Subject: One-litre swing-top bottle for our table range

Hello,

We supply cafés, caterers and kitchen shops, and they keep asking for a refillable one-litre swing-top bottle: the stopper stays on the bottle and is worked with the thumbs. It is for still drinks, syrup and oil. People must see what is inside, and nothing may taint it. We expect to sell 200,000 a year.

It must hold a full litre with some air above. Our crates have cells 88 mm square with 355 mm of clear height, and the bottle travels in them shut. Empty, it should weigh no more than 750 g. Our engraver marks flat surfaces only, and customers' logos run to 45 mm wide and 90 mm high. The filling tube is 15 mm across and goes straight in through the mouth, so the stopper has to get fully out of the way.

Older customers must manage it: no more than 50 N at the thumbs, opening or shutting. Shut, it must not leak when it lies on its side, or when it is filled cold and left in the sun, which we reckon at 0.4 bar inside. It is washed open at up to 80 °C, day after day, and must not rust. Everything must meet the EU food-contact rules. A worn seal should be replaceable by hand, at the table.

The complete bottle should cost us no more than €2.00, with at most €0.60 of that for everything that closes it.

We are a wire-goods and household-mouldings shop. We have no furnace or kiln, our presses take only small parts, and assembly is by hand.

Please send us a proposal.

Regards,
Purchasing

## Design

**What the bottle has to stand**

The contents load the closure very little. At 0.4 bar, even a sealing circle 21 mm across is pushed up with only 14 N. The real load is the one the closure makes for itself: it must squeeze a seal hard enough to stay tight through every tolerance, and still yield to 50 N at the thumbs. So most of the work is in the neck.

**A square body, bought in**

The body has to be clear, free of taint and fit for daily washing at 80 °C. PET softens at about that temperature, and a one-litre body is too big for this shop's presses anyway. I choose soda-lime glass, blown and annealed at a glassworks and bought in.

A round body carries pressure better, and one 85 mm across would fit the crate. It gives the engraver no flat face, though. A square of 78.5 mm with 12 mm corners leaves 54.5 mm of flat, 145 mm high, on all four sides. Inside the 3 mm walls the section is about 5,190 mm², so the 148 mm of straight body above the floor holds about 760 ml once the floor's rounding and rise are taken off. The long shoulder and the neck bring the total to about 1,056 ml brimful.

Another millimetre of wall would add some 150 g and break the mass limit. With 3 mm, 0.4 bar bends the flats to about 0.04 × 75.5² / (2 × 3²) = 13 MPa near the corners. A fizzy drink at 4 bar would give ten times that, so the square can be right only for still drinks. Someone will fill it with fizzy or fermenting drinks all the same, and 4 bar lifts the stopper with only about 140 N, so the closure would stay shut while the glass burst. Every bottle therefore carries a lasting warning, which the mould raises 0.4 mm in the glass: "Still drinks only. Fermenting or fizzy drinks can burst the bottle." It stands in capitals about 3.4 mm high at the foot of the flat below one of the collar's dimples, and leaves about 118 mm of that flat free above it. The mould's halves draw apart in line with the dimples, so they leave this flat squarely; under the thumb bow their seam would run through the words and their opening would drag the letters. A warning doesn't remove the hazard: whether the closure must vent before the glass bursts has to be settled before release. The base is 7 mm thick and pushed up by 3 mm in the middle, so the bottle stands on a rim.

**Holding the closure to the glass**

A band round the neck could carry the hinge, but it is one more piece to form and fit 200,000 times a year. Instead the collar has two blind dimples, 3.6 mm across, with their bottoms 30 mm apart. The lever's tips sit about 3 mm deep in them and push up on their roofs, so the clamp force closes through the collar in compression. More than 4 mm of glass remains between dimple and bore.

**Crank, link and stopper**

The lever turns in the dimples. A second wire, the bail, hooks into an eye on each side of the lever and passes over the mouth through the stopper. Pressing the thumb bow down swings the hooks under the pivot and draws the stopper into the mouth.

The crank, from pivot to hook, is 17.4 mm, and the bail measures 48.6 mm from hooks to top bar. Over the lever's 96 degrees the stopper lifts 11.6 mm. Its button reaches 8.5 mm below the lip, so it comes out with 3 mm to spare. A 12 mm crank would lift only about 8.5 mm and leave the button at the lip.

Shut, the hooks have passed dead centre by 14 degrees, and the bow rests on the neck. The seal's push then holds the lever shut, so I need no catch and no separate spring. Raised, the bow stops on the collar, and the bail swings over it with the stopper, clear of the whole 18 mm bore.

**Where the squeeze comes from**

Shut, the stopper's shoulder stands 3 mm above the lip. The free gasket is 4.9 mm thick at the lip's inner edge, so 1.9 mm has to go somewhere. I estimate that the wires give 0.9 mm and the rubber 1 mm at about 200 N, a squeeze of some 20%. At dead centre the stopper sits 0.3 mm lower, and the force peaks at an estimated 210 to 260 N. I design for 285 N.

The thumb works 26 mm from the pivot. Twenty degrees before dead centre the linkage multiplies its force by about 6.6, and the clamp force there is about 165 N. That asks for 25 N, or roughly 30 N with friction.

**Two tempers of one wire**

Both wires are 3 mm stainless spring steel 301. Plated steel would be cheaper, but the plating would wear through at the hooks and rust in the wash.

The bail's bar is the worst place. Half the load acts at the hook, 22.9 mm from the middle, and half the stopper's reaction lies about 3 mm out. That gives 142.5 × 19.9 / 2.65 = 1,070 MPa. Wire of 2.5 mm would see about 1,850 MPa, so I keep 3 mm and order the bail's wire drawn to 1,600 MPa. Every shutting bends the bar again, so its fatigue life has still to be worked out. The lever's eyes have an inside radius of only 2.25 mm, so its wire is drawn to 1,250 MPa, which bends more willingly.

The lever is bent from coil in one piece on a CNC bender: tip, arm, eye, bow, eye, arm, tip. Its free bow is closed 4 degrees further than it sits, so that the tips press into the dimples. The bail needs two set-ups, because the stopper passes no bend. One leg is formed and the wire cut off straight; the stopper goes on; then the second leg is bent. Pushed to one side, the stopper leaves about 5 mm of bar bare for the former.

**Stopper and gasket**

Porcelain is the traditional stopper, but without a kiln the shop would have to buy it, out of a €0.60 closure. White food-grade PP can be injection moulded in house. The bar bears over 12 mm, so 285 N makes 285 / (12 × 3) = 8 MPa on average. A core up the stem, a window at each side and two pockets above the gasket keep thick lumps out of the moulding.

A mould seam across the sealing face would be a leak path. I therefore put a band at the top of the stem, 14.2 mm tapering to 14.0 mm, and keep the button's rounded rim to 13.9 mm. One solid core can then form shoulder and band, and the button passes out through it. Two side slides form the bar's hole, the windows and the groove.

The gasket is silicone of 45 Shore A, compression moulded and post-cured for food use. It parts at the flange's rim, clear of the sealing face. Its hole is 10 mm at the narrow end and stretches about 39% over the button.

**Putting it together**

The stopper goes on the half-bent bail, and the second leg is bent. The gasket is stretched over the button. The hooks are sprung into the lever's eyes one after the other. With the lever raised, one tip is seated in its dimple and the other sprung in. Then the closure is shut, and samples are leak-tested.

**Against the brief**

- One litre with air above: met, about 1,056 ml brimful.
- Crate cell, 88 mm square and 355 mm high: met, 78.5 mm square, 78.9 mm across the raised warning, and 320 mm high shut; the wires stay inside the body's outline.
- Mass: met, about 650 g of the 750 g allowed.
- Logo, 45 by 90 mm: met, 54.5 by 118 mm of flat above the warning, and 54.5 by 145 mm on the side opposite. The other two flats are 54.5 by 145 mm as well, but the mould's seam runs down their middle, so logos belong on the first two.
- Filling tube: met, an 18 mm bore for the 15 mm tube, fully uncovered.
- Thumb force: to be tested. I estimate 26 to 31 N to shut and 23 to 27 N to open at nominal sizes, and about 45 N to shut if the sizes add up 0.7 mm tight.
- Tightness on its side and at 0.4 bar: to be tested. The clamp force is far above the 14 N, but blown walls vary, and a thin flat is stressed more. The glassworks must guarantee a least wall, and pressure tests on worn bottles must prove it.
- Washing at 80 °C without rust: the materials are chosen for it; rust on the drawn wires, thermal shock of the glass and the PP's creep are to be tested.
- Food contact: food grades throughout; migration, taint, and the silicone's swelling in oil, are to be tested.
- Seal replaced by hand: to be tried with older customers. It is drawn to stretch on and off without tools, but the force isn't known; if it is too high, the button must be slimmer.
- Cost: not costed. The PP stopper, bare wire of one diameter, and the absence of band, screws and spring all serve it. A glassworks' price, and the closure's material, forming and hand assembly at 200,000 a year, must be set against the €2.00 and €0.60.

The weak spot is the chain of sizes from dimple to lip, through lever, bail and stopper, to the gasket. I expect it to scatter by about 0.7 mm. On the slack side the clamp force falls to an estimated 120 to 145 N and the squeeze to 11 to 14%; whether it still seals there once the gasket has taken a set is to be tested. On the tight side the peak reaches about 300 N, above my design load. The bail's length must therefore be gauged, and wires and stopper worked out again for that peak. The stop past centre is also all that keeps the closure shut, and a broken stopper has to be replaced together with its bail.

design.py (build123d, millimetres) builds the pieces and their assembly, and ends with product, the parts list, where each made piece names the folder of its shop programs. Its other words: bodies: what moves as one, the first standing still; joins: how the copies of a body hold; joints: a tree, each at 0 in the pose drawn; after: joints that move first; holds_by: the pair that keeps a setting, or hand, or load; flexible: thin and springy; stops: copies that meet at the end of a range; order: each copy with the way it comes from, and how far; show: about six seconds of the product at work; set: formed after fitting; slack: loose by nature, but captive; yearly: how many are made in a year; spec: the ratings, loads, sizes and flows of such a product.

FILE: design.py
"""Square one-litre swing-top bottle: the glass, a wire lever and bail, a stopper and its gasket."""
from math import asin, cos, degrees, hypot, radians, sin, tan

from build123d import *


# Bottle
body_w, body_corner, body_top, heel_r = 78.5, 12, 155, 10
wall, floor_t, floor_r = 3, 7, 7
punt_d, punt_h = 54, 3
warning = ["STILL DRINKS ONLY", "FERMENTING OR", "FIZZY DRINKS CAN", "BURST THE BOTTLE"]  # raised in the glass, on a flat below a dimple, which the mould leaves squarely
warning_size, warning_z, warning_pitch, warning_relief = 4.8, 35, 6.5, 0.4  # height of the top row, and rows downward from it
shoulder = [(37.2, 180), (31.2, 200), (22.3, 224), (17.6, 245)]  # half width, height
blend, neck_flat = 1.7, 0.1  # how fast the flats run out, and what is left of them on the round neck
neck_d, collar_z = 31.5, 268.5
seam = 0.2  # step that the neck ring leaves under the collar
collar = [(17.8, 272.5), (18.1, 277), (17.2, 289), (15, 299.5)]  # radius, height
lip_z, lip_d, lip_r = 304, 32, 2.4
bore_d, bore_l, mouth_r = 18, 10, 1.5
pivot_z = 278.5
dimple_d, dimple_x = 3.6, 15  # blind recesses of a swing-stopper finish of the GME 12.10 kind; their sizes are this bottle's own

# Lever, about the axis of its tips
wire_d, wire_material = 3, "stainless spring steel 301"  # drawn to 1250 MPa for the lever's tight eyes, and to 1600 MPa for the bail
elbow_x, elbow_r = 21.8, 4.5
knee_drop, knee_r = 10, 15
eye_x, eye_drop, eye_r = 24.5, 17.5, 3.75
eye_twist, bow_droop = 25, 13  # degrees by which the bow leaves the eye inward and downward
bow_reach = 17.7  # to the nose of the bow, which lies on the neck
lever_swing = 96  # from the bow on the neck to the bow on the collar
bow_preload = 4  # degrees by which the free bow is closed further, so that the tips press into the dimples

# Each hook bears under the crown of its eye, behind the tips: the shut lever rests some 14 degrees past dead centre.
hook_play = 0.15
crown_x, hook_y = eye_x - eye_r * sin(radians(eye_twist)), eye_r * (2 - cos(radians(eye_twist)))
crank_drop = eye_drop - eye_r + wire_d + hook_play
hook_z = pivot_z - crank_drop

# Bail, about the axis of its hooks
bar_z, bar_x, bar_r = 310, 18.9, 5
belly_x, belly_h, belly_r = 28.8, 11, 20
hook_x, hook_r, hook_tip_x, hook_rise = 26.8, 4.5, 18.5, 8
bail_h = hypot(hook_y, bar_z - hook_z)
bail_lean = degrees(asin(hook_y / bail_h))

# Stopper, about the middle of its shoulder
shoulder_z = 307
head_d, head_foot_d, head_h, head_dome, head_r = 27, 23, 11.8, 1.2, 2
stem_top_d, stem_d, stem_l, seat_drop = 12, 10.4, 7.5, 0.3
# The gasket seals on the shoulder and on a band over the stem. Both are moulded without a seam: the band is wider than the button's rounded rim.
band_d, band_end_d, band_l, band_chamfer, throat_r = 14.2, 14, 2, 1, 1.5
button_d, button_end_d, button_h, button_r = 14.2, 12, 4, 1
# The bar bears in a seat that ends within the stem; from there the hole flares, and the bowed bar clears its mouths.
seat_d, seat_l, flare_d = 3.3, 12, 4.2
# The stopper is cored out: up the stem, by a window over the bar at each side, and by two pockets above the gasket.
core_d, core_top, core_r = 6, -1.2, 1
window_d, window_z, web_t = 6.5, 6.5, 1.5
pocket_r, pocket_w, pocket_arc, pocket_top = 8.4, 2.2, 90, 10
core_draft, edge_r = 0.6, 0.5

# Gasket of 45 Shore A, drawn free. The lip lies 1.9 deep in its flange: the wires give 0.9 of that and the rubber 1,
# a squeeze of 21% at about 200 N, and the bow opens at about 25 N. Stem and band stretch its hole.
flange_d, rim_t = 28.4, 3.2
flange_t = 6  # at the sleeve
sleeve_d, sleeve_end_d = 18.4, 16
stem_grip, band_grip = 0.3, 0.9


def bottle_form(inset, bottom, radius):
    """Body and shoulder, inset from the outer face: a rounded square that blends into the round neck."""
    outline = Spline((body_w / 2, body_top), *shoulder, (neck_d / 2, collar_z), tangents=[(0, 1), (-0.05, 1)])
    with BuildPart() as form:
        with BuildSketch(Plane.XY.offset(bottom)):
            RectangleRounded(body_w - 2 * inset, body_w - 2 * inset, body_corner - inset)
        extrude(amount=body_top - bottom)
        fillet(form.edges().group_by(Axis.Z)[0], radius)
        for half, z, _ in outline.positions([k / 16 for k in range(17)]):
            squareness = (abs(2 * half - neck_d) / (body_w - neck_d)) ** blend
            flat = neck_flat + (body_w / 2 - body_corner - neck_flat) * squareness
            with BuildSketch(Plane.XY.offset(z)):
                RectangleRounded(2 * (half - inset), 2 * (half - inset), half - flat - inset)
        loft()
        with BuildSketch(Plane.XZ.shift_origin((0, 0, bottom))):  # pushed-up base
            with BuildLine():
                TangentArc((0, punt_h), (punt_d / 2, 0), tangent=(1, 0))
                Polyline((punt_d / 2, 0), (0, 0), (0, punt_h))
            make_face()
        revolve(axis=Axis.Z, mode=Mode.SUBTRACT)
    return form.part


def make_bottle():
    outside, inside = bottle_form(0, 0, heel_r), bottle_form(wall, floor_t, floor_r)
    throat, root, crest = (neck_d / 2 - wall - seam, collar_z), (neck_d / 2 + seam, collar_z), (lip_d / 2 - lip_r, lip_z)
    with BuildPart() as bottle:
        add(outside)
        add(inside, mode=Mode.SUBTRACT)
        with BuildSketch(Plane.XZ):  # collar and lip
            with BuildLine():
                Line(throat, root)
                Spline(root, *collar)
                ThreePointArc(collar[-1], (lip_d / 2, lip_z - lip_r), crest)
                FilletPolyline(crest, (bore_d / 2, lip_z), (bore_d / 2, lip_z - bore_l), radius=mouth_r)
                TangentArc((bore_d / 2, lip_z - bore_l), throat, tangent=(0, -1))
            make_face()
        revolve(axis=Axis.Z)
        for side in (1, -1):
            with BuildSketch(Plane.YZ.offset(side * dimple_x)), Locations((0, pivot_z - (dimple_d - wire_d) / 2)):  # the tip bears on the roof
                Circle(dimple_d / 2)
            extrude(amount=side * lip_d, mode=Mode.SUBTRACT)
        with BuildSketch(Plane.YZ.offset(body_w / 2 - warning_relief)):  # the letters are rooted in the wall
            for row, words in enumerate(warning):
                with Locations((0, warning_z - row * warning_pitch)):
                    Text(words, font_size=warning_size, font_style=FontStyle.BOLD)
        extrude(amount=2 * warning_relief)
    return bottle.part


def lever_path():
    """Tip, arm, eye, thumb bow, eye, arm, tip. The bow passes inside each arm, and its nose stops on the neck."""
    twist, droop = radians(eye_twist), radians(bow_droop)
    inward, up = Vector(-sin(twist), -cos(twist), 0), Vector(0, 0, 1)
    front, back = Vector(eye_x, 0, -eye_drop), Vector(eye_x, 2 * eye_r, -eye_drop)
    leave = back + (inward * (1 + sin(droop)) + up * cos(droop)) * eye_r
    heading = inward * cos(droop) - up * sin(droop)
    apex = leave - heading * (leave.X / heading.X)
    apex_to_nose = (apex.Y + bow_reach) * hypot(heading.Y, heading.Z) / heading.Y
    bow_r = apex_to_nose * -heading.X / (1 + heading.X)
    with BuildLine() as path:
        FilletPolyline((dimple_x, 0, 0), (elbow_x, 0, 0), (eye_x, 0, -knee_drop), front, radius=[elbow_r, knee_r])
        TangentArc(front, back, tangent=-up)
        TangentArc(back, leave, tangent=up)
        mirror(about=Plane.YZ)
        FilletPolyline(leave, apex, (-leave.X, leave.Y, leave.Z), radius=bow_r)
    return path.wire()


def bail_path():
    """Hook, leg, top bar, leg, hook. The hooks turn up at their tips, and the pull draws them further into the eyes."""
    hook = [(x, (crown_x - x) * tan(radians(hook_rise))) for x in (hook_tip_x, hook_x)]
    half, radii = [*hook, (belly_x, belly_h), (bar_x, bail_h)], [hook_r, belly_r, bar_r]
    with BuildLine(Plane.XZ) as path:
        FilletPolyline(*half, *[(-x, z) for x, z in half[::-1]], radius=radii + radii[::-1])
    return path.wire()


def bent_wire(path):
    with BuildPart() as wire:
        with BuildSketch(Plane(path @ 0, z_dir=path % 0)):
            Circle(wire_d / 2)
        sweep(path=path)
    return wire.part


def make_lever():
    return bent_wire(lever_path())


def make_bail():
    return bent_wire(bail_path())


def stopper_pockets():
    """Two curved pockets, in front of the stem and behind it, which open in the shoulder outside the band."""
    with BuildPart() as pockets:
        with BuildSketch(Plane.XY.offset(-band_l)):
            with BuildLine(mode=Mode.PRIVATE):
                middle = CenterArc((0, 0), pocket_r, 90 - pocket_arc / 2, pocket_arc)
            SlotArc(middle, pocket_w)
        extrude(amount=pocket_top + band_l, taper=core_draft)
        fillet(pockets.edges().group_by(Axis.Z)[-1], edge_r)
        mirror(about=Plane.XZ)
    return pockets.part


def stopper_windows():
    with BuildPart() as windows:
        with BuildSketch(Plane.YZ.offset(head_d / 2)), Locations((0, window_z)):
            Circle(window_d / 2)
        extrude(amount=(head_d - web_t) / 2, dir=(-1, 0, 0), taper=core_draft)
        fillet(windows.edges().group_by(Axis.X)[0], core_r)
        mirror(about=Plane.YZ)
    return windows.part


def make_stopper():
    top, rim, foot = (0, head_h + head_dome), (head_d / 2, head_h), (head_foot_d / 2, 0)
    root, band_end = (band_d / 2, -seat_drop), (band_end_d / 2, -band_l)
    throat, waist = (stem_top_d / 2, -band_l - band_chamfer), (stem_d / 2, -stem_l)
    barb, nose = (button_d / 2, -stem_l - seat_drop / 2), (button_end_d / 2, -stem_l - button_h)
    slope = tan(radians(core_draft))
    core_end, core_mouth = (core_d / 2, core_top), (core_d / 2 + slope * (core_top - nose[1]), nose[1])
    with BuildPart() as stopper:
        with BuildSketch(Plane.XZ) as section:
            with BuildLine():
                TangentArc(top, rim, tangent=(1, 0))
                TangentArc(rim, foot, tangent=(0, -1))
                Polyline(foot, root, band_end, throat, waist, barb, nose, core_mouth, core_end, (0, core_top), top)
            make_face()
            for corner, radius in [(rim, head_r), (nose, button_r), (core_end, core_r), (throat, throat_r),
                                   *[(c, edge_r) for c in (foot, root, waist, barb, core_mouth)]]:
                fillet(section.vertices().sort_by_distance(corner)[0], radius)
        revolve(axis=Axis.Z)
        for x, d in [(-head_d / 2, flare_d), (-seat_l / 2, seat_d), (seat_l / 2, seat_d), (head_d / 2, flare_d)]:
            with BuildSketch(Plane.YZ.offset(x)), Locations((0, bar_z - shoulder_z + (seat_d - wire_d) / 2)):
                Circle(d / 2)
        loft(ruled=True, mode=Mode.SUBTRACT)
        add([stopper_windows(), stopper_pockets()], mode=Mode.SUBTRACT)
    return stopper.part


def make_gasket():
    rim = (flange_d - rim_t) / 2
    step, tip = (sleeve_d / 2, -flange_t), (sleeve_end_d / 2, -stem_l)
    waist, root = (stem_d / 2 - stem_grip, -stem_l), (band_d / 2 - band_grip, -seat_drop)
    with BuildPart() as gasket:
        with BuildSketch(Plane.XZ) as section:
            with BuildLine():
                ThreePointArc((rim, 0), (flange_d / 2, -rim_t / 2), (rim, -rim_t))
                Polyline((rim, -rim_t), step, tip, waist, root, (head_foot_d / 2, 0), (rim, 0))
            make_face()
            fillet([section.vertices().sort_by_distance(corner)[0] for corner in (step, tip, waist, root)], edge_r)
        revolve(axis=Axis.Z)
    return gasket.part


def pose(lever):
    """Joint angles with the lever raised so far and the stopper upright over the mouth."""
    lean = degrees(asin((hook_y * cos(radians(lever)) - crank_drop * sin(radians(lever))) / bail_h)) - bail_lean
    return {"lever": lever, "bail": round(lever + lean, 1), "stopper": round(-lean, 1)}


if __name__ == "__main__":
    assembly = Compound(children=[
        Location((0, 0, 0)) * make_bottle(),  # Bottle-1
        Location((0, 0, pivot_z)) * make_lever(),  # Lever-1
        Location((0, hook_y, hook_z), (bail_lean, 0, 0)) * make_bail(),  # Bail-1
        Location((0, 0, shoulder_z)) * make_stopper(),  # Stopper-1
        Location((0, 0, shoulder_z)) * make_gasket(),  # Gasket-1
    ])

strokes = [pose(lever) for lever in (0, 23, 46, 69, 92)]
shut, raised, aside = strokes[0], strokes[-1], {**strokes[-1], "bail": 200}

product = {
    "name": "Square swing-top bottle, 1 litre",
    "yearly": 200000,
    "pieces": {
        "Bottle": {"bought": "square glass bottle 1 l with swing-stopper finish and raised warning", "material": "glass", "finish": "clear", "grams": 620},
        "Lever": {"folder": "lever", "material": wire_material, "finish": "stainless steel", "flexible": True},
        "Bail": {"folder": "bail", "material": wire_material, "finish": "stainless steel", "flexible": True, "set": True},
        "Stopper": {"folder": "stopper", "material": "PP", "finish": "white plastic"},
        "Gasket": {"folder": "gasket", "material": "silicone", "finish": "#a01c20 rubber"},
    },
    "bodies": {"bottle": ["Bottle-1"], "lever": ["Lever-1"], "bail": ["Bail-1"], "stopper": ["Stopper-1", "Gasket-1"]},
    "joins": [["Gasket-1", "Stopper-1", "snap"]],  # the rubber is stretched over the button on to the stem
    "joints": [
        {"name": "lever", "type": "hinge", "on": "bottle", "moves": "lever", "at": [0, 0, pivot_z], "axis": [-1, 0, 0], "range": [0, lever_swing],
         "after": {"bail": 120}, "holds_by": "hand"},  # open it falls back; shut, the gasket holds it past centre on its stop
        {"name": "bail", "type": "hinge", "on": "lever", "moves": "bail", "at": [0, hook_y, hook_z], "axis": [1, 0, 0], "slack": True,
         "after": {"lever": 90, "stopper": 90}},
        {"name": "stopper", "type": "hinge", "on": "bail", "moves": "stopper", "at": [0, 0, bar_z], "axis": [1, 0, 0], "slack": True,
         "after": {"lever": 90, "bail": 120}},
    ],
    "stops": [{"joint": "lever", "at": at, "between": ["Lever-1", "Bottle-1"]} for at in (0, lever_swing)],
    "order": [
        {"put": ["Bottle-1"]},
        {"group": "closure", "steps": [
            {"put": ["Bail-1"]},
            {"put": ["Stopper-1"], "from": [-1, 0, 0], "travel": 90},  # over the straight end of the bail, whose second leg is then bent
            {"put": ["Gasket-1"], "from": [0, 0, -1], "travel": 15},
            {"put": ["Lever-1"], "from": [0, -1, 0], "travel": 30}]},  # one hook goes into its eye, then the other is sprung in
        {"put": ["@closure"], "from": [0, 0, 1], "travel": 60},  # lever raised: one tip is seated, the other sprung in, then it is shut
    ],
    "spec": {"size": [body_w + warning_relief, body_w, shoulder_z + head_h + head_dome], "grams": 650,
             "loads": [{"joint": "lever", "newtons": 60}, {"in": "Bottle-1", "bar": 0.5},
                       {"on": "Stopper-1", "newtons": 285, "way": [0, 0, 1], "at": [0, 0, shoulder_z]}],  # the gasket's push at dead centre, 210 to 260 N, and a tenth more
             "flows": [{"of": "water", "bar": 0.5, "in": [0, 0, collar_z], "out": [0, bore_d / 2 - 1, lip_z - 1], "bore": bore_d - 1,
                        "open": aside, "shut": shut}]},
    "show": [*[{"move": move, "seconds": 0.35, "steady": True} for move in strokes[1:]],
             {"move": aside, "seconds": 1.5}, {"move": raised, "seconds": 1.5},
             *[{"move": move, "seconds": 0.35, "steady": True} for move in strokes[-2::-1]]],
}
